Subject: Arc welding robot for our cell builders

Hello,

We supply welding equipment to companies that build welding cells. They want one arm that arrives ready to weld, so we need a floor-mounted six-axis arc welding robot, complete with wire reel, wire feeder and torch. We expect to take 400 a year. It is a mid-priced product: cost matters, but a stopped cell costs more.

It must carry 10 kg at the tool flange, with the load's centre up to 120 mm ahead of the flange and 80 mm off its axis, and reach 1,500 mm from the base axis to the wrist centre. We need at least ±150° at the base, 200° in all at both shoulder and elbow, ±130° of roll, ±120° of bend and ±180° of twist. The three large axes should reach 160°/s and the wrist axes 350°/s. It should repeat within 0.1 mm.

Existing plinths have four M16 anchors on 260 by 230 mm. Complete with a full reel, the robot may weigh 210 kg. It is moved by a truck with forks of 100 by 50 mm.

The reel is ISO 544 S300, 15 kg of 1.2 mm wire. The torch is a 350 A air-cooled type with a 20 mm cable. Cells are cramped and full of spatter, so nothing loose at the wrist should catch on clamps. Welding voltage must not reach the arm.

Our cabinet stands apart, with 200 V three-phase servo drives and 24 V. Its robot cable should plug in at one place. If power fails, the arm must not drop. It must still know its position after six months in store, and the user must be able to keep it that way without unplugging the robot.

If control is lost, the three large axes must stop mechanically, and whatever is damaged at the base should be cheap and quick to replace.

Regards

## Design

**Loads that size the arm**

1. **Static torque.** I estimate 14 kg for the lower arm, 30 kg for the elbow with feeder, 10 kg for the forearm and 5 kg for the wrist. Stretched out with the 10 kg load:
   - Shoulder (J2): 9.81 × (14×0.32 + 30×0.69 + 10×1.15 + 5×1.39 + 10×1.56) = 580 N m.
   - Elbow (J3): 9.81 × (30×0.04 + 10×0.51 + 5×0.75 + 10×0.92) = 190 N m.
   - Roll and bend (J4, J5): the load's centre is √(0.22² + 0.08²) = 0.234 m from the axis. With the wrist's own weight that gives 25 N m.
   - Twist (J6): 9.81 × 10 × 0.08 = 8 N m.

2. **Link lengths.** The shoulder stands 155 mm ahead of the base axis, the lower arm is 645 mm, and the elbow-to-wrist line is √(210² + 673²) = 705 mm. Together they reach 1,505 mm.

**Where the motors, reel and feeder sit**

3. **A motor at each large joint.** A push-rod linkage would keep the elbow motor low. But a parallelogram passes a dead point within 180°, and the brief asks for 200°. A motor on the joint gives 225°.

4. **Reel on the turret, feeder on the elbow.** A full reel and hub weigh 16 kg. At the elbow they would add 16 × 9.81 × 0.69 = 108 N m to J2, and bring its static need to 688 of the rated 780 N m. The feeder does ride there, because its outlet then lies almost in line with the hollow roll axis and the torch cable stays short.

5. **Wrist motors in the forearm.** A motor on the bend axis, outside the fork leg, would reach at least 55 + 102 = 157 mm from the centreline. Belts in the two legs keep the forearm within 90 mm each side. The twist drive crosses the bend axis, so bending also turns J6, and the controller must correct for it.

**Six drives**

6. **Reducers.** J1 to J3 have cycloidal units, which stand shock. J4 to J6 have strain wave units, which are light and have very little backlash; J4 and J6 are hollow. Every motor has a brake to hold the arm when power fails.

| Axis | Static need, N m | Motor × ratio, N m | Rated torque used, N m | Speed, °/s |
|---|---|---|---|---|
| J1 | acceleration only | 6.4 × 111.6 = 714 | 490 | 210 |
| J2 | 580 | 6.4 × 164 = 1,050 | 780 | 180 |
| J3 | 190 | 2.4 × 149 = 358 | 245 | 200 |
| J4 | 25 | 1.27 × 76.9 = 98 | 34 | 450 |
| J5 | 25 | 0.48 × 90.7 = 44 | 27 | 395 |
| J6 | 8 | 0.48 × 83.8 = 40 | 16 | 420 |

   J1 turns an estimated 85 kg m² with the arm stretched and loaded. Its 1,225 N m peak gives 14.4 rad/s², so it reaches full speed in 0.25 s.

**Iron below, aluminium above**

7. **Materials.** Base, turret and turret ring are ductile iron: they sit low, and weight there costs the drives little. The lower arm, elbow housing, forearm and wrist body are A356, because each kilogram at the elbow costs J2 over 6 N m.

8. **Lower arm.** Taken roughly as a 90 by 65 mm box with 7 mm walls, it has a section modulus of 46 cm³. J2's 1,960 N m peak then gives 43 MPa, against a yield near 165 MPa for sand-cast A356-T6. Fatigue at the notches, with the load's twist, has to be worked out.

9. **Anchors.** With the arm over a corner, the same peak pulls 1,960 / 4 × √(1/0.115² + 1/0.13²) = 5.7 kN per bolt. Forces at the shoulder's height add to it; the buyer must say what the anchors hold.

**Stopping a runaway arm**

10. **J1.** A rib on the turret ring meets a 20 mm steel pin in the base, 121.5 mm from the axis and 171° from zero. The drive's peak presses with 1,225 / 0.1215 = 10 kN. As the pin leans, the rib's lower edge carries the force on about 34 mm of lever: 440 MPa. Pressed evenly over the overlap, the lever is 42 mm and the stress 540 MPa; the steel yields near 750 MPa. In a crash the pin bends at about 3,600 N m. The ring's 14 M8 screws hold 14 × 27 kN × 0.15 × 0.0875 m = 4,960 N m by friction, so the pin should go first; its hardness and the screws' preload need limits. It is drawn out by its thread and replaced.

11. **J2 and J3** meet polyurethane buffers one degree past their limits.

**Getting cables through moving joints**

12. **Base.** Six leads rise through a 44 mm bore on the J1 axis, in a 31 mm bundle. A loose turn in the base lets them twist through ±170°. A loop outside the turret would wrap and snag.

13. **Arm.** A 25 mm conduit carries power and signal trunks to a junction box on the elbow. Encoder wires never share a lead with drive voltage.

14. **Wrist.** The torch cable passes a 50 mm bore at J4 and a 32 mm bore at J6. It is clamped at both ends, so wrist moves barely shift the wire in the tip.

15. **Welding voltage.** The feed drive stands on a 20 mm laminate plate. A 20 mm laminate flange parts the torch from the robot, with separate screws to each side. The wire on the reel is live too; the plastic reel and an acetal hub keep it off the steel spindle.

16. **Position memory.** A 2.4 Ah cell supplies 0.3 mA to the encoders: 2.4 / 0.0003 = 8,000 h. It sits on its own two-screw hatch, and a spare lead takes the new pack before the old one is unplugged.

**Making 400 a year**

- Large castings, covers and cap: sand cast, with draft, cores and about 2 to 3 mm of stock on machined faces. This volume does not repay die-casting tools.
- Forearm: both fork seats are line-bored in one set-up, so the wrist's two bearings share an axis.
- Wrist body: investment cast, for its small rooms and thin walls.
- Tubes, shafts, hub and flanges: turned. Gears: hobbed and induction hardened.
- Fork loops, brackets and feeder case: cut from sheet or plate and bent.
- Bought: motors, reducers, bearings, belts, seals, connector, torch, feed drive and gas valve.

**Assembly and service**

1. Fit the J1 reducer and ring under the turret, then bolt the carrier from below the base.
2. Add the J1 motor, then the lower arm with its J2 and J3 reducers.
3. Add the J2 motor. Build the J4 drive into the elbow on the bench, then fit the elbow and the J3 motor.
4. Bolt on the forearm and lay the wrist leads.
5. Set the wrist between the fork legs; add the J5 reducer and the bearing seat.
6. Fit the wrist motors and tension the belts through slotted plates.
7. Draw in the harness with its plugs on, the J1 and J2 leads first; close the covers.
8. Grease, set the zeros at the drilled marks and run in. Add feeder, reel holder and torch.

**Check against the brief**

- 10 kg at the stated offsets: not shown. J5 is tightest, an estimated 25 of 27 N m, and that leaves out the torch cable's stiffness, which is to be tested. Above 27, J5 needs a larger reducer.
- Reach: met, 1,505 mm.
- Travel: met, at ±170°, 240°, 225°, ±150°, ±135° and ±210°. Roll and twist can turn the torch cable by 150 + 210 = 360°; its maker must confirm that.
- Speed: met by gearing. The slowest large axis does 180°/s, the slowest wrist axis 395°/s. At the table's speeds the motors of J2 to J6 turn at 96 % or more of their top speed; their torque there has to be checked.
- Repeatability of 0.1 mm: to be tested.
- Mass: met by estimate, 185 kg with a full reel.
- Anchors: pattern met, hold open. Forks: met, openings 116 by 57 mm.
- Reel and torch: met, S300 on a 50 mm hub; 350 A torch.
- Nothing loose at the wrist: missed. With the wrist straight or nearly so, the torch cable's slack hangs about 100 mm under the fork. Before release the feed drive must ride on a sprung slide, in a longer case, and draw this slack back through the roll axis. Travel and spring have to be worked out: the spring must outpull the drive's weight when the forearm points down, without overloading J5, which has 2 N m to spare, or tightening the cable's bend, and slide and case add weight at the elbow.
- Spatter: belts and reel are covered; conduit, torch cable and all other outside lines lie open and need heat-proof sleeves, not in the model yet.
- Welding voltage kept off the arm: barriers are in place at feeder, torch and reel; insulation to be tested.
- One plug for the cabinet: met. Welding current and gas come separately to the feeder.
- No drop on power failure: all six motors have brakes. J2's must hold 580 / 164 = 3.5 N m at the motor, which its order must state; to be tested.
- Six months in store: met, 8,000 h against 4,400 h. Battery change with the robot plugged in: met.
- Mechanical stops: fitted on J1 to J3, but J1's misses the need in the worst crash; crash behaviour to be tested. Stretched, fully loaded and at full speed, the arm holds about 570 J, more than the 470 J for which the J1 pin is sized. The pin would then bend past 27° and come to bear on the edge of its pit in the base, which can spoil the casting. Before release a stronger pin with more room to lean must take the whole blow, with the motor still pushing, before it touches the casting or the rib rides over it. It must still bend before the ring slips, and come out past the turret. The sizes have to be worked out, then crash-tested. The model has neither this pin nor the feed drive's sprung slide yet: it still shows the 20 mm pin and a fixed feed drive. J2 brings ½ × 63 × 3.14² = 310 J to a 20 by 8 mm buffer, far too much: the stops behind J2's and J3's buffers have to be sized for the blow. The wrist has controller limits only.
- Price: not costed; that, and the life of reducers and belts, has to be worked out.

Still open: the conduit bends to about 35 mm radius at the shoulder, under three diameters of its power trunk, so it needs a wider loop, and its life needs a test. Some motor leads bend at about two diameters or less and must be rerouted. The wrist motors' leads twist by up to 150° in little more than 0.2 m at J4, far beyond the 180° a metre of the base's leads; they need more free length, and a test too. The tool flange has its own pattern, not a standard one, so another tool needs an adapter.

design.py (build123d, millimetres) builds the pieces and their assembly, and ends with product, the parts list, where each made piece names the folder of its shop programs. Its other words: bodies: what moves as one, the first standing still; joins: how the copies of a body hold; joints: a tree, each at 0 in the pose drawn; holds_by: the pair that keeps a setting, or hand, or load; couples: gears, screws, belts and cables; cables: drawn only; order: each copy with the way it comes from, and how far; show: about six seconds of the product at work; stands: false if it is held, hung or bolted down; mounted: what a wall, door or bench holds; yearly: how many are made in a year; spec: the ratings, loads, sizes and flows of such a product; drives: what moves each axis; tools: tool points with their payload; unit: two parts of one bought reducer or screw. Part 1 of 7:

FILE: design.py
"""Six-axis arc welding robot, 10 kg payload, 1500 mm reach, with spool holder, wire feeder and torch."""
import functools
import math
from collections import namedtuple

from build123d import *


# ---- Axes and pose. Each link's pieces are drawn in that link's frame ----
SHOULDER_X, SHOULDER_Z = 155, 416
ARM_LENGTH = 645
ELBOW_RISE = 210
FOREARM_LENGTH = 673
FLANGE_Z = -100
LEAN, PITCH = 14, 10
SHOULDER_BACK, SHOULDER_FORWARD, ELBOW_UP, ELBOW_DOWN = 90, 150, 150, 75  # the controller's limits, from upright and from square
OVERRUN = 1  # degrees from a limit to its stop

FLOOR = Location()
ARM = Pos(SHOULDER_X, 0, SHOULDER_Z) * Rot(0, -LEAN, 0)
ELBOW = ARM * Pos(0, 0, ARM_LENGTH) * Rot(0, LEAN - PITCH, 0)
FOREARM = ELBOW * Pos(0, 0, ELBOW_RISE)
WRIST = FOREARM * Pos(FOREARM_LENGTH, 0, 0)

# ---- Shop sizes ----
STOCK = 3  # machining stock on castings
DRAFT = 2
LEAD = 0.5  # lead-in of seats, spigots and shaft ends
PLAY = 0.04  # off the diameter of a spigot
GRIP = 0.02  # on the diameter of a pressed seat
SMALL_GRIP, JOURNAL_GRIP = 0.01, 0.009  # for the wrist's small bearings: N7 in their seats, m5 on their shafts
GEAR_GRIP, TUBE_GRIP = 0.05, 0.09  # for a ground bore, and for a turned tube
SLOT_PLAY = 1  # a dowel's slot is so much longer than wide
BACKLASH = 0.06  # off the thickness of a gear's tooth
THREAD_PITCH = {3: 0.5, 4: 0.7, 5: 0.8, 6: 1, 8: 1.25, 10: 1.5, 14: 1.5, 16: 2, 25: 1.5}
TAP_DRILL = {3: 2.5, 4: 3.3, 5: 4.2, 6: 5, 8: 6.8, 10: 8.5, 14: 12.5, 25: 23.5}
CLEAR = {3: 3.4, 4: 4.5, 5: 5.5, 6: 6.6, 8: 9, 10: 11}
CAP_HEAD = {3: (5.5, 2.5), 4: (7, 3), 5: (8.5, 4), 6: (10, 5), 8: (13, 6), 10: (16, 8)}  # ISO 4762: head, key
BUTTON_HEAD = {3: (5.7, 1.65, 2), 4: (7.6, 2.2, 2.5), 5: (9.5, 2.75, 3), 6: (10.5, 3.3, 4), 10: (17.5, 5.5, 6)}  # ISO 7380: head, height, key

# A face is named by the way it looks and its level on that axis; spots on it are (x, y), (x, z) or (y, z).
WAYS = {"+X": (1, 0, 0), "-X": (-1, 0, 0), "+Y": (0, 1, 0), "-Y": (0, -1, 0), "+Z": (0, 0, 1), "-Z": (0, 0, -1)}
CENTRE = [(0, 0)]
BOTTOM = (Align.CENTER, Align.CENTER, Align.MIN)
TOP = (Align.CENTER, Align.CENTER, Align.MAX)

Flat = namedtuple("Flat", "name up level spots length width corner height", defaults=(10, 8))
Seat = namedtuple("Seat", "name up level spots d depth lead height fit", defaults=(0, 0, False))
Drilled = namedtuple("Drilled", "name up level spots d depth")
Reamed = namedtuple("Reamed", "name up level spots d depth")
Slotted = namedtuple("Slotted", "name up level spots d depth")  # for a dowel that only clocks: it fits across, and is free along the face's first axis
Tapped = namedtuple("Tapped", "name up level spots d depth")
Sunk = namedtuple("Sunk", "name up level spots d depth head")
Undercut = namedtuple("Undercut", "name up level spots d depth")  # a back face, cut through the bore in front of it
Port = namedtuple("Port", "name places depth")  # a grease way behind a taper plug, DIN 906 M8 x 1
PORT_THREAD, PORT_PITCH, PORT_TAPPED, PORT_WAY, PORT_WAY_LENGTH, PORT_PLUG = 8, 1, 13, 5, 45, 8


def point(up, level, spot=(0, 0)):
    u, v = spot[:2]
    return {"X": (level, u, v), "Y": (u, level, v), "Z": (u, v, level)}[up[1]]


def on(up, level, spot=(0, 0)):
    """The place at a spot on a face, with z along the way the face looks. A spot's third number turns it."""
    return Location(Plane(point(up, level, spot), x_dir=point(up, 0, polar(1, spot[2] if len(spot) > 2 else 0)), z_dir=WAYS[up]))


def radial(up, level, centre, angle, r):
    """The place on a round side, so far from its axis, that looks outward at an angle."""
    return on(up, level, (*centre, angle)) * on("+X", r)


def below(up, level, depth):
    return level - depth * (1 if up[0] == "+" else -1)


def polar(r, angle, centre=(0, 0)):
    return centre[0] + r * math.cos(math.radians(angle)), centre[1] + r * math.sin(math.radians(angle))


def ring(circle, count, start=0, centre=(0, 0)):
    return [polar(circle / 2, start + 360 * k / count, centre) for k in range(count)]


def grid(us, vs):
    return [(u, v) for u in us for v in vs]


def both(value, middle=0):
    return middle - value, middle + value


def moved(spots, by):
    return [(u + by[0], v + by[1]) for u, v in spots]


def swung(spot, lean, centre):
    """Where a spot of a link lies when the link leans forward about a centre."""
    return polar(math.hypot(*spot), math.degrees(math.atan2(spot[1], spot[0])) - lean, centre)


def turned(profile, place=Location()):
    """A profile of (radius, height) or (radius, height, corner radius), revolved about the z of a place."""
    with BuildPart() as part:
        with BuildSketch(Plane.XZ):
            add(figure(profile))
        revolve(axis=Axis.Z)
    return place * part.part


def figure(corners):
    """A flat outline through (u, v) or (u, v, corner radius)."""
    with BuildSketch() as sketch:
        with BuildLine():
            Polyline([c[:2] for c in corners], close=True)
        make_face()
        for c in corners:
            if len(c) > 2:
                fillet(sketch.vertices().sort_by_distance((c[0], c[1], 0))[0], c[2])
    face = sketch.sketch.face()
    return face if face.normal_at().Z > 0 else -face


def oblong(length, width, corner, centre=(0, 0)):
    return [(centre[0] + a * length / 2, centre[1] + b * width / 2, corner) for a, b in ((-1, -1), (1, -1), (1, 1), (-1, 1))]


def prism(corners, up, level, height, draft=0):
    """An outline on a face, extruded the way the face looks."""
    side = {"X": Plane.YZ, "Y": Plane.XZ, "Z": Plane.XY}[up[1]]
    face = Pos(point(up, level)) * (side * figure(corners))
    with BuildPart() as part:
        extrude(face if face.normal_at().dot(Vector(WAYS[up])) > 0 else -face, amount=height, taper=draft)
    return part.part


def crowned(block, radius):
    """A block with its top edges rounded."""
    return block.fillet(radius, block.faces().sort_by(Axis.Z)[-1].edges())


def inset(points, by):
    """The points of a closed outline, moved inward by one distance or by one each."""
    count = len(points)
    sense = math.copysign(1, sum(points[k - 1][0] * p[1] - p[0] * points[k - 1][1] for k, p in enumerate(points)))
    out = []
    for k, p in enumerate(points):
        here = Vector(*p[:2])
        way = ((here - Vector(*points[k - 1][:2])).normalized() + (Vector(*points[(k + 1) % count][:2]) - here).normalized()).normalized()
        step = sense * (by[k] if isinstance(by, list) else by)
        out.append((p[0] - way.Y * step, p[1] + way.X * step))
    return out


def lofted(*runs):
    """One solid from runs of closed spline sections. A run of two is ruled; in a run of four the middle two steer a curve."""
    guide = [Vector(p) for p in runs[0][-1]]
    count = len(guide)
    steps = [(guide[(k + 1) % count] - guide[k]).length for k in range(count)]

    def spans(section):
        points = [Vector(p) for p in section]
        chords = [(points[(k + 1) % count] - points[k]) / steps[k] for k in range(count)]
        ways = list(chords)
        for _ in range(20):
            for k in range(count):
                ways[k] = ((chords[k - 1] * 3 - ways[k - 1]) * steps[k] + (chords[k] * 3 - ways[(k + 1) % count]) * steps[k - 1]) / (2 * (steps[k - 1] + steps[k]))
        return [[points[k], points[k] + ways[k] * steps[k] / 3, points[(k + 1) % count] - ways[(k + 1) % count] * steps[k] / 3, points[(k + 1) % count]] for k in range(count)]

    nets = [[spans(section) for section in run] for run in runs]
    skin = [Face.make_bezier_surface([section[k] for section in net]) for net in nets for k in range(count)]
    ends = [Face(Wire([Edge.make_bezier(*span) for span in section])) for section in (nets[0][0], nets[-1][-1])]
    return Solid(Shell(skin + ends)).fix()


def flank(rim, crown, y0, y1, sweep=65):
    """A run from a rim at y0 that bends in to a crown at y1, through an arc of so many degrees."""
    a, b = math.radians(5), math.radians(sweep)
    pull, wide, high = 4 / 3 * math.tan((b - a) / 4), math.cos(a) - math.cos(b), math.sin(b) - math.sin(a)
    steer = [(0, 0), (pull * math.sin(a) / wide, pull * math.cos(a) / high), (1 - pull * math.sin(b) / wide, 1 - pull * math.cos(b) / high), (1, 1)]
    return [[(p[0] + (q[0] - p[0]) * lean, y0 + (y1 - y0) * rise, p[1] + (q[1] - p[1]) * lean) for p, q in zip(rim, crown)] for lean, rise in steer]


def at_y(points, y):
    return [(p[0], y, p[1]) for p in points]


def rod(a, b, d):
    way = Vector(b) - Vector(a)
    return Solid.make_cylinder(d / 2, way.length, Plane(a, z_dir=way))


def port_step(port):
    """How deep the tapping drill goes; the narrow way starts there."""
    return max(PORT_TAPPED + 2 * PORT_PITCH, port.depth - PORT_WAY_LENGTH)


def cutter(cut):
    """What one machined feature takes away at each of its spots."""
    if isinstance(cut, Port):
        r, core, way, step = PORT_THREAD / 2, (PORT_THREAD - PORT_PITCH) / 2, PORT_WAY / 2, port_step(cut)
        profile = [(0, 2), (r, 2), (r, -PORT_TAPPED), (core, -PORT_TAPPED), (core, -step), *[(way, -step - 0.36 * (core - way)), (way, -cut.depth)] * (cut.depth > step), (0, -cut.depth - 0.36 * way)]
        return [turned(profile, place) for place in cut.places]
    r = 0 if isinstance(cut, Flat) else cut.d / 2
    if isinstance(cut, Flat):
        tool = prism(oblong(cut.length, cut.width, cut.corner), "+Z", 0, cut.height)
    elif isinstance(cut, Seat):
        mouth = [(r, -cut.lead), (r + cut.lead, 0), (r + cut.lead, 0.01), (0, 0.01)] if cut.lead else [(r, cut.height), (0, cut.height)]
        tool = turned([(0, -cut.depth), (r, -cut.depth), *mouth])
    elif isinstance(cut, Slotted):
        with BuildPart() as slot:
            with BuildSketch():
                SlotOverall(cut.d + SLOT_PLAY, cut.d)
            extrude(amount=-cut.depth)
        tool = slot.part
    elif isinstance(cut, Tapped):
        core, floor = TAP_DRILL[cut.d] / 2, cut.depth + 2 * THREAD_PITCH[cut.d]
        tool = turned([(0, 0), (r, 0), (r, -cut.depth), (core, -cut.depth), (core, -floor), (0, -floor - 0.36 * core)])
    elif isinstance(cut, Undercut):
        tool = turned([(0, 0), (r, 0), (r, -cut.depth), (0, -cut.depth)])
    elif isinstance(cut, Sunk):
        tool = turned([(0, 0), (cut.head / 2, 0), (r, r - cut.head / 2), (r, -cut.depth), (0, -cut.depth)])
    elif isinstance(cut, Reamed):
        core, cone = (r - 0.1, 0.36) if cut.d < 13 else (r - 0.25, 0.6)
        tool = turned([(0, 0), (r, 0), (r, -cut.depth), (core, -cut.depth), (core, -cut.depth - 1), (0, -cut.depth - 1 - cone * r)])
    else:
        tool = turned([(0, 0), (r, 0), (r, -cut.depth), (0, -cut.depth - 0.36 * r)])
    return [on(cut.up, cut.level, spot) * tool for spot in cut.spots]


def machine(cuts):
    """Takes machined features out of the part that is being built."""
    for cut in cuts:
        add(cutter(cut), mode=Mode.SUBTRACT, clean=False)


def threads(cuts):
    return [{"male": False, "d": c.d, "pitch": THREAD_PITCH[c.d], "from": point(c.up, c.level, s), "to": point(c.up, below(c.up, c.level, c.depth), s)} for c in cuts if isinstance(c, Tapped) for s in c.spots]


def flank_points(module, teeth, backlash, steps=4):
    """One flank of an involute tooth from root to tip, as (radius, angle from the tooth's middle)."""
    pitch = module * teeth / 2
    base, root, tip = pitch * math.cos(math.radians(20)), pitch - 1.25 * module, pitch + module
    involute = lambda r: math.sqrt(max((r / base) ** 2 - 1, 0)) - math.acos(min(base / r, 1))
    half = (math.pi * module / 2 - backlash) / (2 * pitch) + involute(pitch)
    low = max(base, root)
    return [(r, math.degrees(half - involute(r))) for r in [root] * (root < base) + [low + (tip - low) * k / steps for k in range(steps + 1)]]


def spur_teeth(module, teeth, z0, z1):
    """A spur gear's disc, with a tooth on +x."""
    side = flank_points(module, teeth, BACKLASH)
    with BuildPart() as gear:
        with BuildSketch(Plane.XY.offset(z0)):
            with BuildLine():
                for k in range(teeth):
                    turn = 360 * k / teeth
                    rising, falling = [polar(r, turn - a) for r, a in side], [polar(r, turn + a) for r, a in side[::-1]]
                    Spline(rising)
                    Line(rising[-1], falling[0])
                    Spline(falling)
                    Line(falling[-1], polar(side[0][0], turn + 360 / teeth - side[0][1]))
            make_face()
        extrude(amount=z1 - z0)
    return gear.part


# ---- Servo motors, each with brake and absolute encoder: IEC flanges of 130, 80, 60 and 40 ----
Servo = namedtuple("Servo", "square pilot pilot_length circle screw flange stator brake length cap shaft shaft_length key")
SERVO_130 = Servo(130, 110, 5, 145, 8, 12, 120, 152, 182, 92, 22, 58, 6)
SERVO_SOCKETS = ((98, 28, 36), (168, 20, 8))  # of the 130 motors, M23 for power and brake and M17 for the encoder: height, diameter, how far out. Their straight plugs are 28 and 22 across
SERVO_LAND = 4  # the cooling grooves stop so far short of the brake
SERVO_80 = Servo(80, 70, 3, 90, 6, 8, 76, 108, 134, 70, 19, 35, 6)
SERVO_60 = Servo(60, 50, 3, 70, 5, 8, 65, 91, 114, 42, 14, 28, 0)
SERVO_40 = Servo(40, 30, 2.5, 46, 4, 6, 56, 82, 102, 36, 8, 25, 0)
POWER_PLUG, SIGNAL_PLUG = (7.5, 17), (7.5, 13)  # J3 to J6 have one for phases, earth and brake, and a screened one for the encoder
END_SOCKET, END_SOCKET_X = 7, 5.5

# ---- Cycloidal reducers, from the carrier's face: levels of the case's flange and end ----
Cycloid = namedtuple("Cycloid", "flange_d body_d carrier_d bore case_from flange_from flange_to length case_circle case_screw case_spots carrier_screw carrier_spots dowel")
CARRIER_CIRCLE = 88
J1_UNIT = Cycloid(190, 160, 140, 62, 16, 39, 61, 69, 175, 8, [s for s in ring(175, 16, 11.25) if s[1] < 80], 10, ring(112, 8, 22.5), (56, 0))
J2_UNIT = Cycloid(190, 160, 136, 34, 4, 36, 58, 70, 175, 8, ring(175, 16, 11.25), 10, ring(CARRIER_CIRCLE, 12, 15), (60, 0))
J3_UNIT = Cycloid(133, 112, 100, 30, 4, 29, 49, 62, 123, 5, ring(123, 16, 11.25), 8, [polar(CARRIER_CIRCLE / 2, a + b) for a in (0, 90, 180, 270) for b in both(15)], (28, 0))
J1_CASE_DOWEL = polar(J1_UNIT.case_circle / 2, 180)  # one from the turret and one from the ring clock the case in a radial slot; its pilots centre it
DOWEL_D, DOWEL_LENGTH, DOWEL_SUNK = 6, 16, 10
SMALL_DOWEL_D, SMALL_DOWEL_LENGTH, SMALL_DOWEL_SUNK = 4, 10, 6
SMALL_WASHER, LARGE_WASHER = (5.3, 10, 1), (8.4, 15, 1.6)  # 300 HV, under the 12.9 screws that carry the upper arm on cast aluminium
FEED_WASHER = (6.4, 12, 1.6)  # no screw's head bears on bare laminate
ORING_CORD, ORING_GROOVE, ORING_WIDTH, ORING_FROM_END = 2.5, 2, 3.4, 4  # each O-ring is squeezed 20 %; it is drawn round
J1_FACE_RING, J2_FACE_RING, J3_FACE_RING, J6_FACE_RING = 70, 46, 42, 48  # the seats of the O-rings on the reducers' faces, inside their screws
SEAL_WIDTH, SEAL_SUNK, DRAW_BOLT_GRIP = 7, 4, 10
COPPER_RING = (6, 10, 1)  # DIN 7603, under each draw bolt
PLUG_THREAD, PLUG_HEAD, PLUG_HEAD_HEIGHT, PLUG_LENGTH = 14, 19, 3, 9  # DIN 908 M14 x 1.5

# ---- Base ----
BASE_TOP, BASE_SHOULDER, BASE_CEILING, BASE_NECK_R = 156, 146, 132, 100
BASE_FLARE = [(141, 24), (131, 42), (122, 68), (114, 106), (108, BASE_SHOULDER - 3)]
BASE_WALL = 9
BASE_SIDE, SOLE_X, SOLE_HEIGHT = 120, 147, 20
FOOT_FROM, FOOT_TO, FOOT_IN, FOOT_OUT, FOOT_HEIGHT = 106, 166, 66, 139, 22
ANCHOR_SPOTS, ANCHOR_HOLE = grid(both(130), both(115)), 18  # M16 anchors
LOCATING_SPOTS, LOCATING_HOLE = grid(both(150), both(86)), 8
BOX_REAR, BOX_HALF, BOX_TOP = -168, 73, 144
BASE_ROUND = 3  # of the top edges of box and lugs
BOX_WINDOW = (112, 108, 8, (0, 74))
LUG_REAR, LUG_FRONT, LUG_HALF, LUG_TOP, LUG_WALL = -151, -125, 49, 177, 14  # two lugs and their web guard the stop pin, and leave it room to bend
# J1's stop: the ring's rib meets a pin that stands free in a pit of the base. On its 34 mm lever the pin holds the drive's 10 kN at 440 MPa.
STOP_AT, STOP_D, STOP_TOP, STOP_SOCKET, STOP_VENT = (-121.5, 0), 20, 176, 36, 5
PIT_FLOOR, PIT_SIZE = 124, (24, 46)
STOP_BOSS_X, STOP_BOSS_HALF, STOP_BOSS_FOOT = (-140, -103), (19, 30), 80
BASE_PLUG = [(8, 126)]  # a spare cable entry
BASE_PLUG_Y = -108
MARK_AT, MARK_X, MARK_PLATE, MARK_PLATE_T, MARK_LINE = (0, 136), 112, (22, 16), 1.5, 0.3  # the plate with the line for J1's zero
MARK_HOLES = grid(both(6.5), [0])
MARK_SPOTS = moved(MARK_HOLES, MARK_AT)
CARRIER_Z = 152  # the J1 carrier's face
TUBE_D, TUBE_BORE, TUBE_FLANGE_D, TUBE_FLANGE, TUBE_TOP, TUBE_FLARE = 50, 44, 92, 5, 272, 3
TUBE_SPOTS = ring(80, 4, 45)
# J1's grease goes in and drains at the base, under the carrier's bore, which is open to the discs and main bearings; the turret's ports vent it
DRAIN_Z, DRAIN_R, DRAIN_RISER_R, DRAIN_BOSS = 139, 112, 29, 22
DRAIN_PORT = radial("+Z", DRAIN_Z, (0, 0), 90, DRAIN_R)
EARTH_X, EARTH_AT, EARTH_BOSS_R = -138, (46, 74), 9  # the earth screw
BOND_AT, BOND_PAD_Y, BOND_PAD_WIDTH = (-136, 48), -BOX_HALF - 4, 24  # the outer earth screw on its pad, for the cell's bonding strap
LUG_PALM, WAVE_WASHER = 1.7, (5.3, 10, 0.5)  # of the ring terminal, and DIN 137

# ---- Forklift loops ----
LOOP_T, LOOP_BEND_R = 8, 10
LOOP_BOTTOM, LOOP_HEIGHT, LOOP_REACH, LOOP_CORNER = 4, 101, 158, 22
LOOP_WINDOW = (116, 57, 8)
LOOP_WINDOW_FROM = 27
LOOP_FOOT_TOP, LOOP_FOOT_BOTTOM, LOOP_KNEE = 34, 52, 42
LOOP_HOLE_X, LOOP_HOLE_Z = 36, (17, 43)
LOOP_FRONT, LOOP_REAR = 94, -66  # the faces that look at each other
LOOP_SPOTS = grid((LOOP_FRONT - LOOP_HOLE_X, LOOP_REAR + LOOP_HOLE_X), LOOP_HOLE_Z)

# ---- Connector plate, with a size 16 B rectangular connector and the encoder battery ----
PANEL_T, PANEL_SIZE, PANEL_Z = 4, (140, 132), 74
PANEL_X = BOX_REAR - PANEL_T
PANEL_SPOTS = grid(both(63), both(56, PANEL_Z))
SOCKET_AT, SOCKET_CUTOUT = (-24, 74), (35, 82)
SOCKET_SPOTS = moved(grid(both(32 / 2), both(103 / 2)), SOCKET_AT)
SOCKET_HEIGHT, SOCKET_FLANGE, SOCKET_LENGTH, HOOD_HEIGHT, HOOD_SIZE = 30, 4, 113, 82, (44, 93)
TONGUE_WIDTH, TONGUE_RELIEF, TONGUE_END, TONGUE_HEAD = 14, 4, -96, (6, 24)  # bent in from the cut-out: the harness is tied to it
TONGUE_TOP = SOCKET_AT[1] - SOCKET_CUTOUT[1] / 2
TIE_XS, TIE_WIDTH, TIE_T, TIE_HEAD = (-120, -107), 7.6, 1.6, (12, 11.8, 7.6)
BOARD_AT, BOARD_SIZE, BOARD_T, BOARD_STANDOFF = (28, 92), (46, 60), 1.6, 8
BOARD_HOLES = grid(both(19), both(26))
# The battery comes out on a hatch, with the connector plate left on. A spare lead takes the new pack before the old one is unplugged
HATCH_AT, HATCH_SIZE, HATCH_T, HATCH_WINDOW = (30, 44), (54, 54), 3, (47, 32)
HATCH_HOLES = grid([0], both(21))
HATCH_SPOTS = moved(HATCH_HOLES, HATCH_AT)
BATTERY_SIZE, BATTERY_EAR, BATTERY_HOLES = (32, 30, 18), 3, grid(both(19.5), [0])

# ---- Turret ----
RING_BOTTOM, RING_D, RING_DRAFT = 157, 218, 1.2
STOP_RIB_R, STOP_RIB_WIDTH = 125, 18  # cast on the ring; it meets the stop pin 171 degrees from zero
TURRET_BOTTOM, DECK_Z, SKIRT_R = CARRIER_Z + J1_UNIT.flange_to, 288, 113
J1_FLANGE_Z = CARRIER_Z + J1_UNIT.flange_from
J1_MODULE, J1_WHEEL_TEETH, J1_PINION_TEETH = 1.5, 96, 28
J1_MOTOR_AT = (0, J1_MODULE * (J1_WHEEL_TEETH + J1_PINION_TEETH) / 2)
J1_MOTOR_SPOTS = ring(SERVO_130.circle, 4, 45, J1_MOTOR_AT)
J1_PILOT_FLOOR = DECK_Z - SERVO_130.pilot_length - ORING_GROOVE
J1_MESH_FROM, J1_MESH_TO, GEAR_ROOM_TOP = 223, 238, 242
PINION_HUB_D, PINION_TOP, PINION_SCREW_Z, PINION_ROOM_D = 37, 266, 250, 50
KEY_SIZE, KEY_LENGTH, KEY_FROM_END, KEY_SUNK = 6, 25, 3, 3.5  # DIN 6885 A 6 x 6
THIN_BEARING = (60, 78, 10)
J1_SEAL = (TUBE_D, 65, 8)
J1_SEAL_Z = GEAR_ROOM_TOP + THIN_BEARING[2] + 3
# The skirt's crease and the deck's edge, at even steps round the J1 axis: (radius, height of the crease, radius of the deck)
TURRET_EDGE = [(166, 282, 163), (140, 268, 134), (118, 256, 108), (114, 252, 102)] + [(SKIRT_R, 250, 101)] * 11 + [(113, 249, 98), (113, 248, 93), (113, 247, 88), (114, 248, 88), (119, 251, 99), (129, 255, 117), (148, 266, 138), (170, 282, 166), (174, 286, 172)]
HOUSING_R, HOUSING_NEAR, HOUSING_FAR = 108, -62, -2
TURRET_PARTING = -8
SHOULDER_AT = (SHOULDER_X, SHOULDER_Z)
HOUSING_OUTLINE = [(72, 252), (106, 252), (231, 297, 150), (253, 380), (SHOULDER_X, SHOULDER_Z), (72, 380)]
STRUT_OUTLINE, STRUT_NEAR, STRUT_FAR = [(-96, 280), (-10, 422, 60), (70, 494), (110, 420), (110, 280)], -40, 8
STRUT_POCKET = [(-72, 294, 3), (-36, 294, 3), (-36, 354, 3)]
WINDOW_OUTLINE = [(-28, DECK_Z - 1), (70, DECK_Z - 1), (70, 330, 10), (32, 386, 14), (-2, 386, 14), (-28, 346, 14)]
# The shoulder's stops: a lug on the lower arm has a buffer on each side, and meets a block on the turret at each end
Buffer = namedtuple("Buffer", "d height thread stud")
SHOULDER_BUFFER, ELBOW_BUFFER = Buffer(20, 8, 5, 8), Buffer(16, 8, 4, 8)
ARM_LUG_X, ARM_LUG_Y, ARM_LUG_Z, ARM_LUG_WIDTH = (-2, 24), -78, 130, 22
FRONT_TIP, REAR_TIP = ARM_LUG_X[1] + SHOULDER_BUFFER.height, ARM_LUG_X[0] - SHOULDER_BUFFER.height
BLOCK_DRAFT = 1.5  # what the front block's draft has taken off its face where the buffer meets it
BUFFER_BLOCK = [*[polar(r, a, SHOULDER_AT) for r, angles in ((107, (-97, -86, -74, -62, -50)), (116, (-52, -63))) for a in angles],
                *[swung((FRONT_TIP - BLOCK_DRAFT, z), SHOULDER_FORWARD + OVERRUN, SHOULDER_AT) for z in (110, 138)], polar(136, -96, SHOULDER_AT)]
REAR_BLOCK_T, REAR_BLOCK_R = 18, (100, 108, 143)  # its root in the housing, its inner side and its end
BUFFER_BLOCK_Y = -87
# With the lower arm laid back, the conduit passes under it in a trough of the deck's edge
TROUGH_SECTION, TROUGH_RUN = [(-58, 300), (-58, 250, 41), (-140, 247), (-140, 300)], [(-150, 238), (-5, 238, 60), (76, 304), (-150, 304)]
PAD_HALF, PAD_Y = 69, 165  # the J1 motor's pad; its outer face carries the spool bracket
PAD_FOOT = TURRET_BOTTOM - 0.5
PAD_OUTLINE = [(-36, PAD_FOOT, 8), (36, PAD_FOOT, 8), (PAD_HALF + 6, 266, 8), (PAD_HALF + 6, DECK_Z + 6), (-PAD_HALF - 6, DECK_Z + 6), (-PAD_HALF - 6, 266, 8)]
BRACKET_SPOTS = grid(both(22), (238, 270))
TURRET_FIXTURE_SPOTS = grid(both(90), [27])  # two holes behind the strut hold it down on the mill
J2_CARRIER_Y, J2_MOTOR_Y = -28, 0
J2_MOTOR_SPOTS = ring(SERVO_130.circle, 4, 45, SHOULDER_AT)
J2_SEAL = (32, 47, SEAL_WIDTH)
J2_HEAD_Y = -17
FRONT_RIBS = [(126, 225, 24), (119, 252, 20)]  # over the ring's rib, a block and a rib on the skirt: reach, top, width
GAUGE_SPOTS = grid(both(7), [219])  # a mastering gauge is screwed to the block
DECK_BOSS_AT, DECK_BOSS_D, DECK_BOSS_TOP = (-9, -49), 16, 298
COLLAR_Z, COLLAR_D, COLLAR_HEIGHT, COLLAR_SPIGOT_D = DECK_Z + 2, 50, 32, TUBE_D + 3
COLLAR_NECK, COLLAR_BARB, COLLAR_FLANGE, COLLAR_BORE = 11, 0.7, 55, 44
COLLAR_STEP, COLLAR_REACH = 0.4, 12  # stepped barbs, for the deck's top is as cast: the first step's height, and the thickest deck that the second takes
COLLAR_TIE_Z, INSERT_LENGTH, RUBBER_GRIP = 20, 28, 0.4
COLLAR_TIE_WIDTH, COLLAR_TIE_T, COLLAR_TIE_HEAD = 4.8, 1.3, (7.5, 7.5, 5)
MAIN_LEAD_D, ELBOW_LEAD_D, SIGNAL_TRUNK_D, LEAD_D, SIGNAL_LEAD_D, TORCH_CABLE_D = 12, 7, 7, 6, 5, 20
# The conduit ends in the clamp on the turret, and does not twist. Under it, six leads that are made for 180 degrees a metre of torsion lie in a greased braided sleeve,
# 6 mm clear of the J1 tube, and in one loose turn in the base: a free metre takes J1's 170 degrees. The sleeve is undrawn
CONDUIT_WAY, CONDUIT_SEAT, TRUNK_XS = (0, -7.5), 16, (-3.5, 6.5)
COLLAR_WAYS = [(-7.5, 11.5), (-17, 1), (7.5, 11.5), (17, 1), *grid(TRUNK_XS, CONDUIT_WAY[1:])]  # power and encoder leads of J1 and J2; power and signal trunks of the upper arm
BUNDLE_D, BUNDLE = 31, [(-6, 5, MAIN_LEAD_D), (-11.5, -2.5, LEAD_D), (6, 5, MAIN_LEAD_D), (11.5, -2.5, LEAD_D), (-2, -6.5, MAIN_LEAD_D), (7.5, -8.5, SIGNAL_TRUNK_D)]  # in the sleeve: place and diameter
BUNDLE_AT = (SOCKET_AT[0], TONGUE_TOP + BUNDLE_D / 2)
HARNESS_LOOP = [(55, 5, 119), (19, 22, 94), (-7, 45, 78), (-30, 66, 74), (-52, 81, 78), *[(-80 - 35 * k, 86, z) for k, z in enumerate((86, 93, 95, 93, 86, 76, 64, 53, 46))], (-395, 86, 43), (-430, 82, 43), (-470, 74, 46), (-505, 75, 48)]  # angle, radius, height
# Each cycloidal reducer is filled by a port at one end while one at the other vents
J1_PORTS = [radial("+Z", 232, (0, 0), angle, SKIRT_R - 0.5) for angle in (180, 45)]
J2_PORT = radial("+Y", -21, SHOULDER_AT, 90, HOUSING_R - 1)

# ---- Spool holder, for reels to ISO 544 S300: bore 50.5 to 53, 100 to 103 wide, a 10 mm hole for the drive pin at 44.5 ----
SPOOL_AT = (-237, 324)
BRACKET_T, BRACKET_BEND_R, BRACKET_TOP, BRACKET_LIP = 8, 12, 522, 84
BRACKET_X = (-396, -296)
BRACKET_OUTLINE = [(BRACKET_X[0], 409), (-148, 152, 10), (31, 152, 3), (42, 164, 3), (42, 284, 5), (-130, 284, 10), (BRACKET_X[1], 450)]
BRACKET_GUIDE = (54, 16)  # how far out on the lip, and how wide, the hole for a wire guide is
COVER_D, COVER_DEPTH, COVER_CORNER, COVER_T = 352, 65, 20, 2
COVER_Y = PAD_Y + BRACKET_T
SPOOL_D, SPOOL_WIDTH, SPOOL_BORE, SPOOL_WIRE_R, SPOOL_PIN_HOLE, SPOOL_PIN_SPOTS = 300, 103, 50.5, 136, 10, [(44.5, 0)]
# The reel turns with a hub. A spring under a self-locking nut presses the hub on a felt pad with 120 N, which brakes it with 1 N m
SPOOL_HUB_BORE, SPINDLE_COLLAR_D, SPINDLE_COLLAR, SPINDLE_SPOTS = 26, 60, 6, ring(40, 3, 90)
STEM_D, STEM_THREAD, KNOB_THREAD, KNOB_STUD = 16, 32, 8, 20
SPOOL_HUB_D, SPOOL_HUB_FLANGE_D, SPOOL_HUB_ROOM, SPOOL_HUB_PLAY, SPOOL_SEAT, SPOOL_HUB_STEP = 50, 108, 40, 0.3, 14, 78
SPINDLE_D, SPOOL_COLLAR_BORE = SPOOL_HUB_BORE - SPOOL_HUB_PLAY, SPOOL_HUB_D + SPOOL_HUB_PLAY
SPOOL_NUT_D, SPOOL_NUT_T, BRAKE_PAD_T, BRAKE_SQUEEZE = 70, 8, 2, 0.5
BRAKE_WASHER, BRAKE_NUT = (17, 30, 3), (24, 16)  # the nut across flats, and its height
SPRING_WIRE, SPRING_D, SPRING_COILS, SPRING_FREE, SPRING_FITTED = 2.5, 24, 3, 29, 20
LINER_D, LINER_HOLE, CLIP_X, CLIP_POST = 6, 12, -95, 40  # the wire runs off at the bottom, into a liner that a P-clip holds
WIRE_D, LINER_FROM = 1.2, CLIP_X - 45
P_CLIP_D = 6  # diameter of the cable, pipe or hose that it holds
P_CLIP_W = 12  # width of the steel band
P_CLIP_T = 0.8  # thickness of the band
P_CLIP_LINER = 1.5  # thickness of the rubber under the band
P_CLIP_BEND = 1.5  # inner radius of the upper leg's bend
P_CLIP_HOLE = 5.3  # screw hole
P_CLIP_HX = 11.5  # from the bundle's axis to the screw
P_CLIP_END = 17.5  # from the bundle's axis to the legs' end
P_CLIP_RUN = 4  # straight rubber on the lower leg
P_CLIP_ARC = 275  # how far the rubber goes round the loop
P_CLIP_WIDE = 14.4  # width over the rubber
CLIP_HEIGHT, CLIP_LEGS = P_CLIP_D / 2 + P_CLIP_LINER + P_CLIP_T, 2 * P_CLIP_T + 0.2
LINER_Y, LINER_Z = COVER_Y + CLIP_POST + CLIP_HEIGHT, SPOOL_AT[1] - SPOOL_WIRE_R
CLIP_SPOTS = [(CLIP_X, LINER_Z + P_CLIP_HX)]
COVER_GAP = 0.6  # between the trimmed rims
SPINDLE_LENGTH = 2 * (COVER_DEPTH - COVER_T) + COVER_GAP

# ---- Lower arm ----
ARM_PARTING, ARM_INSIDE, ARM_CROWN, ARM_WALL = -96, -90, -164, 7
ARM_FACE_Y, ARM_FACE_Z, ARM_FACE_R = -160, 320, 2650  # the outer face is one arc along the arm
# The outline at the parting: x, z, and how far the crown stands in from it
ARM_RIM = [(-6, -81, 26), (-50, -63, 24), (-79, -18, 20), (-99, 40, 18), (-119, 110, 17), (-135, 190, 17), (-143, 268, 17), (-142, 345, 17), (-134, 420, 17), (-119, 494, 17), (-101, 555, 17), (-80, 615, 17),
           (-60, 668, 17), (-36, 696, 18), (0, 706, 20), (38, 693, 22), (58, 660, 26), (47, 613, 34), (19, 559, 38), (-3, 501, 40), (-23, 413, 41), (-27, 337, 42), (-19, 250, 44), (4, 168, 46), (30, 110, 44), (61, 62, 36), (81, 10, 28), (70, -41, 26), (39, -71, 26)]
ARM_ROOM_FROM, ARM_ROOM_TO = 104, 572
GROOVE_OUTLINE = [(-78, 136), (-98, 152), (-110, 209), (-117, 280), (-111, 371), (-94, 452), (-77, 466), (-60, 448), (-75, 364), (-77, 279), (-60, 206), (-44, 150), (-56, 134)]
GROOVE_DEPTH = 4
LOWER_RECESS = [(-39, 106), (-64, 92), (-76, 64), (-78, 25), (-66, -22), (-40, -53), (-4, -68), (32, -62), (60, -26), (60, 21), (31, 64), (-4, 94)]
UPPER_RECESS = [(-40, 576), (-56, 594), (-58, 627), (-48, 663), (-26, 688), (4, 694), (32, 680), (42, 652), (24, 620), (-10, 586)]
LOWER_FLOOR, UPPER_FLOOR = -112, -116
LOWER_CLAMP, UPPER_CLAMP = (-36, 52), (-24, 646)
LOWER_PAD_Y, UPPER_PAD_Y = -122, -131
ARM_PORT_SPOTS = [(40, -10), (18, 656)]
ARM_PORTS = [on("-Y", floor, spot) for floor, spot in zip((LOWER_FLOOR, UPPER_FLOOR), ARM_PORT_SPOTS)]
CONDUIT_D, DUCT_D, DUCT_Y = 25, 32, -120
SADDLE_T, SADDLE_WIDTH, SADDLE_SPAN, SADDLE_FOOT = 1.5, 32, 46, 7
SADDLE_SQUEEZE = 1  # each saddle is so much lower than the conduit, and grips it
SADDLE_SPOTS = grid(both(SADDLE_SPAN / 2), [0])
ARM_PLATES, ARM_PLATE_SIZE, ARM_PLATE_T, ARM_PLATE_Y = [(-77, 194), (-71, 468)], (60, 20), 3, -158
ARM_PLATE_HOLES = grid(both(22), [0])
ARM_PLATE_SPOTS = [s for centre in ARM_PLATES for s in moved(ARM_PLATE_HOLES, centre)]
J2_FACE_Y, HUB_R, TOP_HUB_R, HUB_END = J2_CARRIER_Y - J2_UNIT.flange_to, 105, 73, -66
J3_CARRIER_Y = -43
J3_FACE_Y = J3_CARRIER_Y - J3_UNIT.flange_to
ELBOW_AT = (0, ARM_LENGTH)
ARM_BUFFER_SPOTS = [(ARM_LUG_Y, ARM_LUG_Z)]
ARM_EARTH_AT, ARM_EARTH_Y = (20, 38), -116
# The elbow's stop: a steel block on the lower arm, under the joint, meets a buffer on the housing at each end
ELBOW_STOP_T, ELBOW_STOP_OUTLINE = 20, [(x, ARM_LENGTH + z, 2) for x, z in ((-10, -80), (-21, -100), (30, -100), (25, -80))]
ELBOW_STOP_AT = (6.5, ARM_LENGTH - 90)
ELBOW_STOP_SPOTS = moved(grid(both(11.5), [0]), ELBOW_STOP_AT)

# ---- Elbow housing ----
ROLL_AT = (0, ELBOW_RISE)
BARREL_REAR, BARREL_FRONT, BARREL_R = 38, 192, 87
NECK_RIM = [(188, 148), (172, 125), (148, 108), (117, 86), (94, 50), (76, 5), (54, -46), (0, -68), (-54, -44), (-66, 8), (-42, 56), (2, 84), (24, 112), (42, 160), (80, 200), (140, 204), (178, 182)]
NECK_NEAR, NECK_FAR, NECK_BLEND = -52, 24, 10
NECK_ROOM, NECK_ROOM_Y = [(44, 66, 8), (84, 66, 8), (104, 104, 10), (152, 124, 8), (156, 170), (44, 170)], (-42, 12)
ELBOW_HUB_R, ELBOW_HUB_NEAR, ELBOW_HUB_FAR = 77, -62, 16
J3_MOTOR_Y, J3_HEAD_Y, J3_MOTOR_ROOM = -15, -25, 112
J3_MOTOR_SPOTS = ring(SERVO_80.circle, 4, 45)
J3_SEAL = (28, 40, SEAL_WIDTH)
J3_PORT = radial("+Y", -35, (0, 0), 210, ELBOW_HUB_R - 2)
CAP_D, CAP_END, CAP_WALL, CAP_FLANGE_D, CAP_FLANGE = 124, 134, 4, 146, 6
CAP_SPOTS, CAP_PARTING = ring(135, 4, 45), ELBOW_HUB_FAR - 2
JUNCTION_AT, JUNCTION_SIZE, JUNCTION_Y, LID_T = (120, 211), (82, 72), -106, 8
JUNCTION_SPOTS = moved(grid(both(33), both(28)), JUNCTION_AT)
STRIP_SIZE, STRIP_EAR, STRIP_SPOTS = (44, 40, 14), 2.5, moved(grid(both(27), [0]), JUNCTION_AT)
STRIP_PITCH, POWER_ROW, SIGNAL_ROW = 8.5, JUNCTION_AT[1] + 9, JUNCTION_AT[1] - 11  # 5 mm of plastic parts the two rows
STRIP_XS = [JUNCTION_AT[0] + STRIP_PITCH * k for k in range(-2, 3)]  # for the feeder, J5, J6, J3 and J4
GLAND_AT, GLAND_Z, GLAND_LENGTH = (130, -88), 166, 20
RIB_ZS, RIB_SPANS = (192, 204, 216, 228), ((46, 82), (158, 186))
BOSS_XS, BOSS_HALF, BOSS_TOP = (74, 150), 50, 299
BOSS_SPOTS = grid(BOSS_XS, both(38))
SHELF_PAD_X = -82
SHELF_PAD = [(SHELF_PAD_X - STOCK, -26, 4), (-30, -26), (30, 60), (30, 104), (-36, 104, 3), (-38, 86), (SHELF_PAD_X - STOCK, 68, 4)]
GUSSET_SPOTS = grid((-21, 3), (-8, 50))
BUFFER_Y, DOWN_STOP_AT, UP_STOP_AT = -53, (93, 13), (-22, 87)  # the middles of the buffers' seats
DOWN_STOP_BOSS, UP_STOP_BOSS = [(60, 9.5), (104, 9.5), (104, 22, 4), (88, 54), (60, 54)], [(-25.5, 60), (20, 60), (4, 98, 4), (-25.5, 98)]

# ---- Roll drive, J4 ----
Wave = namedtuple("Wave", "flange_d flange body_d behind nose_d ahead output_d output bore case_screw case_spots output_screw output_spots dowel")
J4_UNIT = Wave(148, 10, 118, 16, 108, 42, 96, 46, 56, 6, ring(134, 8, 22.5), 5, ring(76, 8, 22.5), (40, 0))
J4_OUTPUT_X = BARREL_FRONT + J4_UNIT.output
J4_INPUT_X, J4_INPUT_D, J4_INPUT_SPOTS = BARREL_FRONT - 24, 84, ring(74, 6, 0)
ROLL_RING_R, ROLL_RING_END, ROLL_POCKET_X, ROLL_POCKET = 82, 244, 212, 22
REAR_PLATE_X, CHIN_HALF, CHIN_Z = 26, 42, -105
REAR_CIRCLE, CHIN_CORNER = 159, 12
REAR_SPOTS, REAR_PLATE_SPOTS, REAR_DOWEL_SPOTS = ([polar(REAR_CIRCLE / 2, a) for a in angles] for angles in ((-30, 30, 90, 150, 210), (-52, 60, 120, 232), (0, 180)))
REAR_PLATE_SEAT = REAR_PLATE_X + 5.5
LEAD_GUARD_T, LEAD_GUARD_Y, LEAD_GUARD_Z, LEAD_GUARD_END, LEAD_GUARD_FOOT = 1.5, -35.5, (-29, 40), 156, (-59, 5)  # keeps the leads in the barrel off the drive tube
LEAD_GUARD_SPOTS = grid([-52], (-22, -2))
REAR_LEAD_HOLE, REAR_LEAD_AT, FEEDER_LEAD_AT, GROMMET_HOLE = 24, (-52, 20), (-55, 22), 9
REAR_COVER_END, REAR_COVER_WALL, REAR_COVER_HOLE, REAR_COVER_SEAT = -6, 4, 52, 12
REAR_COVER_PARTING, REAR_LOBE_END = REAR_PLATE_X + 2, 2
REAR_LOBE_LIFT = 1.5  # the cover's lobe ends so far above the plate's chin, clear of the cast pad under it
DRIVE_TUBE_FLANGE, DRIVE_TUBE_D, DRIVE_TUBE_END = 5, 63, 11
GUARD_D, GUARD_BORE, GUARD_SEAT_D, GUARD_END = 54, 50, 53, 12
DOG_POINT = (2.5, 2, 8)  # ISO 4028 M4 x 8: the point's diameter and length, and the screw's length
SHIELD_T, SHIELD_R, SHIELD_EAR_R, SHIELD_STANDOFF = 2, 41, 5, 16  # keeps the wrist's leads off the roll pulley
SHIELD_SPOTS = [polar(46, a) for a in (-10, 90, 190)]
FOREARM_WEB, BACK_FACE_D, BACK_FACE_STOCK = 13, 89, 2
ROLL_WAYS, ROLL_INSERT_LENGTH = [(5, -6), (-9, 16), (-15, 9), (-17, 0), (-16, -8)], 16  # of the torch cable, and of the power and encoder leads of J5 and J6
ROLL_SIZES = [TORCH_CABLE_D + 0.5, *[LEAD_D, SIGNAL_LEAD_D] * 2]

# ---- Belts: HTD 3M, 9 wide ----
Belt = namedtuple("Belt", "teeth motor driven")
BELT_PITCH, BELT_WIDTH, BELT_BACK, BELT_LAND, BELT_TOOTH = 3, 9, 0.8, 0.38, 1.1
PULLEY_HUB, PULLEY_FACE, PULLEY_FLANGE = 7.5, 10.3, 1.2
PULLEY_MIDDLE = PULLEY_HUB + PULLEY_FLANGE + PULLEY_FACE / 2
# The J4 belt's spans pass outside the motor's upper screws, 4 mm clear of their axes, so that the motor is clamped with the belt taut
J4_BELT, J5_BELT, J6_BELT = Belt(111, 52, 80), Belt(211, 30, 34), Belt(250, 34, 30)
J4_PULLEY_X, WRIST_PULLEY_Y = 31, 62


def pitch_radius(teeth):
    return teeth * BELT_PITCH / (2 * math.pi)

def centres(belt):
    """The distance between the pulleys at which a belt is taut."""
    r1, r2 = pitch_radius(belt.motor), pitch_radius(belt.driven)
    rest = belt.teeth * BELT_PITCH - math.pi * (r1 + r2)
    return (rest + math.sqrt(rest ** 2 - 8 * (r2 - r1) ** 2)) / 4


J4_MOTOR_AT = (0, -centres(J4_BELT))
J4_MOTOR_SPOTS = ring(SERVO_60.circle, 4, 45, J4_MOTOR_AT)
J4_MOTOR_LINE = moved([J4_MOTOR_AT], ROLL_AT)[0]

# ---- Forearm ----
LEG_IN, LEG_FLOOR, LEG_OUT, LEG_RIM, LEG_R = 48, 55, 68, 7, 56
BEND_AT = (FOREARM_LENGTH, 0)
FOREARM_BACK = [(276, -6), (281, 38), (298, 68), (330, 80), (380, 83), (435, 82), (535, 75), (625, 63), *[polar(LEG_R, a, BEND_AT) for a in (85, 50, 15, -20, -55, -90, -125)], (616, -25), (575, -18), (515, -17)]
NEAR_RIM = FOREARM_BACK + [(420, -18), (374, -28), (348, -55), (334, -82), (311, -90), (286, -73), (277, -42)]
FAR_RIM = FOREARM_BACK + [(420, -20), (380, -26), (352, -37), (328, -52), (306, -64), (286, -60), (277, -38)]
COVER_FACE, COVER_WALL, COVER_PARTING = 90, 4, LEG_OUT - 2
# How far the flat of a cover stands in from its rim
COVER_INSET = [12, 12, 12, 12, 13, 15, 19, 20, 19, 21, 23, 25, 27, 28, 24, 13, 10, 10, 11, 12, 12, 14, 15, 12, 12]
COVER_SPOTS = [(286, -20), (305, 62), (470, 71), (612, 55), (560, -7), (380, -14)]
COVER_SCREW_Y, COVER_BOSS_R = 78, 6.5
WRIST_MOTOR_Z = 51
J5_MOTOR_AT = (FOREARM_LENGTH - math.sqrt(centres(J5_BELT) ** 2 - WRIST_MOTOR_Z ** 2), WRIST_MOTOR_Z)
J6_MOTOR_AT = (FOREARM_LENGTH - math.sqrt(centres(J6_BELT) ** 2 - WRIST_MOTOR_Z ** 2), WRIST_MOTOR_Z)
MOTOR_PLATE_T, MOTOR_PLATE_SLOT = 3, 4
MOTOR_PLATE_OUTLINE = [(-34, -36, 4), (34, -36, 4), (34, -12, 4), (22, -2), (22, 21, 3), (-22, 21, 3), (-22, -2), (-34, -12, 4)]
MOTOR_PLATE_SLOTS = grid(both(25), [-29])
MOTOR_PLATE_HOLES = ring(SERVO_40.circle, 4, 45)
MOTOR_WINDOW = 44
BRIDGE_START, BRIDGE_END, BRIDGE_FLOOR, BRIDGE_WALL, BELLY_LIP = 300, 462, 24, 5, -44
# The motors' room is shut by plugs in the driver's ways, and by a slit grommet for each motor's two leads. With the grommet out, their plugs (18.6 and 15 across corners) pass one after the other
BRIDGE_LEAD_SPOTS, BRIDGE_LEAD_HOLE, BRIDGE_WAY_Y, DRIVER_WAY = [(380, 32), (322, -32)], 24, 4, 11
DRIVER_SPOTS = [s for s in J4_UNIT.output_spots if s[1] > BRIDGE_FLOOR]
BRIDGE_ROOM = [(BRIDGE_START + BRIDGE_WALL, BRIDGE_FLOOR + BRIDGE_WALL, 4), (BRIDGE_END - BRIDGE_WALL, BRIDGE_FLOOR + BRIDGE_WALL, 4), (BRIDGE_END - BRIDGE_WALL, 75, 6), (340, 77, 20), (BRIDGE_START + BRIDGE_WALL, 62, 10)]
FOREARM_BOSS = (420, 0)
LEG_RELIEF_AT, LEG_RELIEF_R, LEG_RELIEF = (590, 74), 22, 3  # cast in each leg's inner edge: with the wrist bent right up, the insulating flange is wider than the fork
FOREARM_FIXTURE_SPOTS = [(319, 57), (446, 60)]  # two holes through the motors' room hold it down on the mill

# ---- Wrist, inside ----
J5_UNIT = Wave(88, -6, 68, 0, 68, 19, 62, 22, 0, 4, ring(79, 8, 22.5), 5, ring(50, 4, 45), (24, 0))
J5_OUTPUT_Y = J5_UNIT.output - LEG_FLOOR
J6_UNIT = Wave(85, 7, 70, 26, 70, 11, 66, 14, 36, 3, ring(77, 6, 0), 4, ring(57, 8, 22.5), (28.5, 0))
J6_SEAT_Z, NOSE_R, NOSE_END = -74, 46, -90
J6_OUTPUT_Z = J6_SEAT_Z - J6_UNIT.output
CHEEK_R, CHEEK_IN, CHEEK_OUT, GEAR_CHEEK_IN, GEAR_CHEEK_OUT, WRIST_DECK = 43, -23, -46, 17, 44, -24
MITRE_MODULE, MITRE_TEETH, MITRE_FACE, MITRE_MOUNT, MITRE_HUB_D, MITRE_PIN = 1, 18, 4, 16, 14, 13
J6_MODULE, J6_WHEEL_TEETH, J6_PINION_TEETH, J6_MESH_TOP, J6_MESH_WIDTH = 0.8, 57, 18, -38, 8
PINION_Y = J6_MODULE * (J6_WHEEL_TEETH + J6_PINION_TEETH) / 2
J6_INPUT_D, TWIST_ROOM_D, TWIST_ROOM_TOP, PINION_ROOM_TOP = 39, 50, J6_MESH_TOP + 1, -33
J6_ANVIL_WAY = 42  # the output's bore: a tube goes through it and backs the input's end while the twist gear is pressed on with 2 kN
SHAFT_BEARING = (8, 22, 7)
PINION_COLLAR_Z = -MITRE_MOUNT - 2 * SHAFT_BEARING[2]
KEEPER_SPOTS = [(0, PINION_COLLAR_Z - 1.5)]  # this screw reaches under the pinion's bearings, and keeps them in their seat
LEG_BEARING, LEG_BEARING_Y, JOURNAL_PLAY = (55, 72, 9), 50, 0.03  # pressed in the leg by its outer ring; the journal slides in, and is set with retaining compound
SEAT_PILOT_D, SEAT_PILOT, SEAT_END = 28, 3, 61
CROSS_SEAL, SEAT_NOSE_D = (8, 22, 7), 28  # in a nose of the bearing seat: it keeps the mitre gears' grease off the J6 belt
SEAT_NOSE_END = SEAT_END + CROSS_SEAL[2]
SEAT_SPOTS, JACKING_SPOTS = ring(38, 3, 90), ring(38, 2)
SEAT_SCREW_Y = 54
CROSS_SHAFT_FROM, CROSS_SHAFT_TO = 36, 82
J6_SEAL, J6_SEAL_Z = (35, 42, 4), -94  # in the tool flange; it runs on the wrist tube, which stands still
J6_TUBE_BORE, MOUTH_R = 32, 5  # the cable runs into the tube over a rounded mouth
J6_TUBE_TOP = WRIST_DECK - MOUTH_R
WRIST_SLOPE = 34  # of the shoulder over the nose
# The sealed bearings part the spur gears' room from the mitre gears'. Each room has two grease ports, and one is open while the other fills
SPUR_PORTS = [radial("+Z", -33, (0, 0), angle, 36) * Rot(-WRIST_SLOPE, 0, 0) for angle in (180, 0)]
MITRE_PORTS = [radial("+Y", 38, (0, 0), angle, 37.5) for angle in (180, 70)]
NOSE_POCKET_AT, NOSE_POCKET_SIZE, NOSE_POCKET_Y = (0, -64), (14, 16), -42  # a gauge is set on its floor to master J5
# A hollow welding wrist has its maker's own flange; the insulating flange adapts it to the torch
FLANGE_D, FLANGE_CIRCLE, FLANGE_PILOT_D, FLANGE_PILOT = 85, 72, 42, 3
FLANGE_DOWEL_ANGLE = 195
FLANGE_SPOTS, FLANGE_DOWEL = ring(FLANGE_CIRCLE, 6), [polar(FLANGE_CIRCLE / 2, FLANGE_DOWEL_ANGLE)]

# ---- Torch, from the flange's face: (radius, depth) ----
# The torch is live. The insulating flange has one ring of sunk screws to the robot, and another, in blind holes, from the torch
INSULATOR_END, INSULATOR_SEAT = 20, 8
INSULATOR_RIM = [(46, 0), (46, 4), (49, 6), (49, INSULATOR_END, 1)]
MOUNT_DOWEL_ANGLE = 15
MOUNT_SPOTS, MOUNT_DOWEL = ring(FLANGE_CIRCLE, 6, 30), [polar(FLANGE_CIRCLE / 2, MOUNT_DOWEL_ANGLE)]  # a straight driver passes the neck on either side
MOUNT_PROFILE = [(44, INSULATOR_END), (44, 52), (46, 53), (46, 61), (44, 62), (44, 66), (45, 67), (44, 79), (41, 85), (29, 99), (28, 101), (28, 120), (21, 121), (21, 130), (15, 186), (13, 188)]
MOUNT_FLANGE, MOUNT_SOCKET, NECK_SCREW = INSULATOR_END + 8, 60, (21, 126)
MOUNT_BAND = (44, 64)  # three small set screws hold the shock sensor's cover
NECK_D, NECK_KNEE, NECK_BEND_R, NECK_ANGLE, NECK_SOCKET = 16, 238, 80, 30, 150
NOZZLE_FROM, NOZZLE_TO, NOZZLE_D = 72, 188, 19
DIFFUSER_AT, DIFFUSER_HOLE = NOZZLE_TO - 42, 2.5  # six holes behind the contact tip let the gas into the nozzle

# ---- Wire feeder on its shelf ----
FEEDER_SHIFT = 8  # toward the far side: the louvres pass the lower arm at 9 mm
FEEDER = ELBOW * Pos(0, FEEDER_SHIFT, 0)
SHELF_T, SHELF_TOP, SHELF_EDGE, SHELF_X, SHELF_HALF = 2, 125, 21, (-320, -84), 86
SHELF_HOLE_D, SHELF_HOLE_PITCH, SHELF_HOLE_COUNT, SHELF_HOLE_Z = 6, 13.5, 17, 112
GUSSET_T, GUSSET_Y, GUSSET_BOTTOM, GUSSET_REAR, GUSSET_TOE = 4, (-50, 76), -30, -190, -135
FEEDER_X, FEEDER_HALF, FEEDER_TOP, FEEDER_T, FEEDER_CORNER = (-282, -84), 84, 336, 1.5, 14
FEEDER_TAB, FEEDER_TAB_Z = 24, (168, 272)
FEEDER_SCREW_SPOTS = grid((FEEDER_X[0] + 15, FEEDER_X[1] - 15), [232])
LOUVRE_SIZE, LOUVRE_SPOTS = (48, 12, 5), grid((-229, -139), (201, 223, 245, 267))
HOOD_SLOT, HOOD_SLOT_AT = (72, 11), (-127, 222)  # on the far side, in place of the front louvres
LOUVRES = [(x, side * FEEDER_HALF, z) for side in (-1, 1) for x, z in LOUVRE_SPOTS if side < 0 or x == LOUVRE_SPOTS[0][0]]
OUTLET_AT, OUTLET_D, OUTLET_X = (-4, 231), 25, FEEDER_X[1] - 6
POWER_PIN_LENGTH, POWER_PIN_GROOVE, POWER_PIN_SCREW = 46, (17, 7), 12
PIN_SCREW_AT, PIN_BOSS_D, PIN_BOSS_TOP = (OUTLET_X - 10, OUTLET_AT[0]), 14, OUTLET_AT[1] + 20
FEEDER_LEAD_HOLE = (-54, 231)
FRONT_HOLES = [((-54, 293), 10), ((-4, 293), 10), (FEEDER_LEAD_HOLE, 10), ((-53, 179), 9), ((-30, 179), 9), ((-6, 179), 9)]
FRONT_WINDOW = [(-13, 136, 2), (72, 136, 2), (72, 264, 2), (14, 264, 2), (14, 145, 2), (-13, 145, 2)]
FRONT_SEAM_Y, FRONT_SEAM_WIDTH, FRONT_NOTCH = 20, 1.5, (14, 14, 2, (-20, FEEDER_TOP))
FEED_X = -183
FEED_SPOTS, INSULATOR_SPOTS = grid(both(20, FEED_X), both(26)), grid(both(43, FEED_X), both(28))
# The feed drive is at welding voltage. Its screws lie sunk in an insulating plate, shut in by the floor; others hold the plate on the shelf, in blind holes
INSULATOR_SIZE, INSULATOR_T, INSULATOR_WEB = (112, 80), 20, 8
WELD_SOCKET_AT, WELD_SOCKET_THREAD, WELD_SOCKET_LENGTH = (-50, 170), 25, 20
VALVE_AT, VALVE_PORT_Z, VALVE_PORT_REACH = (-254, 56), 142, 20
GAS_INLET_AT = (VALVE_AT[1], VALVE_PORT_Z)
REAR_HOLES = [(OUTLET_AT, 10), (WELD_SOCKET_AT, WELD_SOCKET_THREAD + 0.5), (GAS_INLET_AT, 14)]  # wire, welding current and gas come in
GROMMETS, GROMMET_LIP = {10: (7, 14), 14: (10, 18), 25: (20, 30)}, 0.8  # for a hole in 1.5 mm sheet: bore, flange
CLINCH_HOLE, CLINCH_SHANK, CLINCH_BODY = 4.2, 0.9, (6.3, 1.5)  # M3
VALVE_SPOTS = moved(grid([0], both(9)), VALVE_AT)

# ---- Zero marks: two drilled points line up across each joint at its zero (J1: a point and the plate's line; J5: with the torch square to the forearm). They find the motor's turn, and its encoder the rest ----
MARK_D, MARK_DEPTH, MARK_RUN_IN = 2.5, 0.8, 1.5


def zero_mark(up, level, spot):
    return Drilled("zero mark", up, below(up, level, -MARK_RUN_IN), [spot], MARK_D, MARK_RUN_IN + MARK_DEPTH)
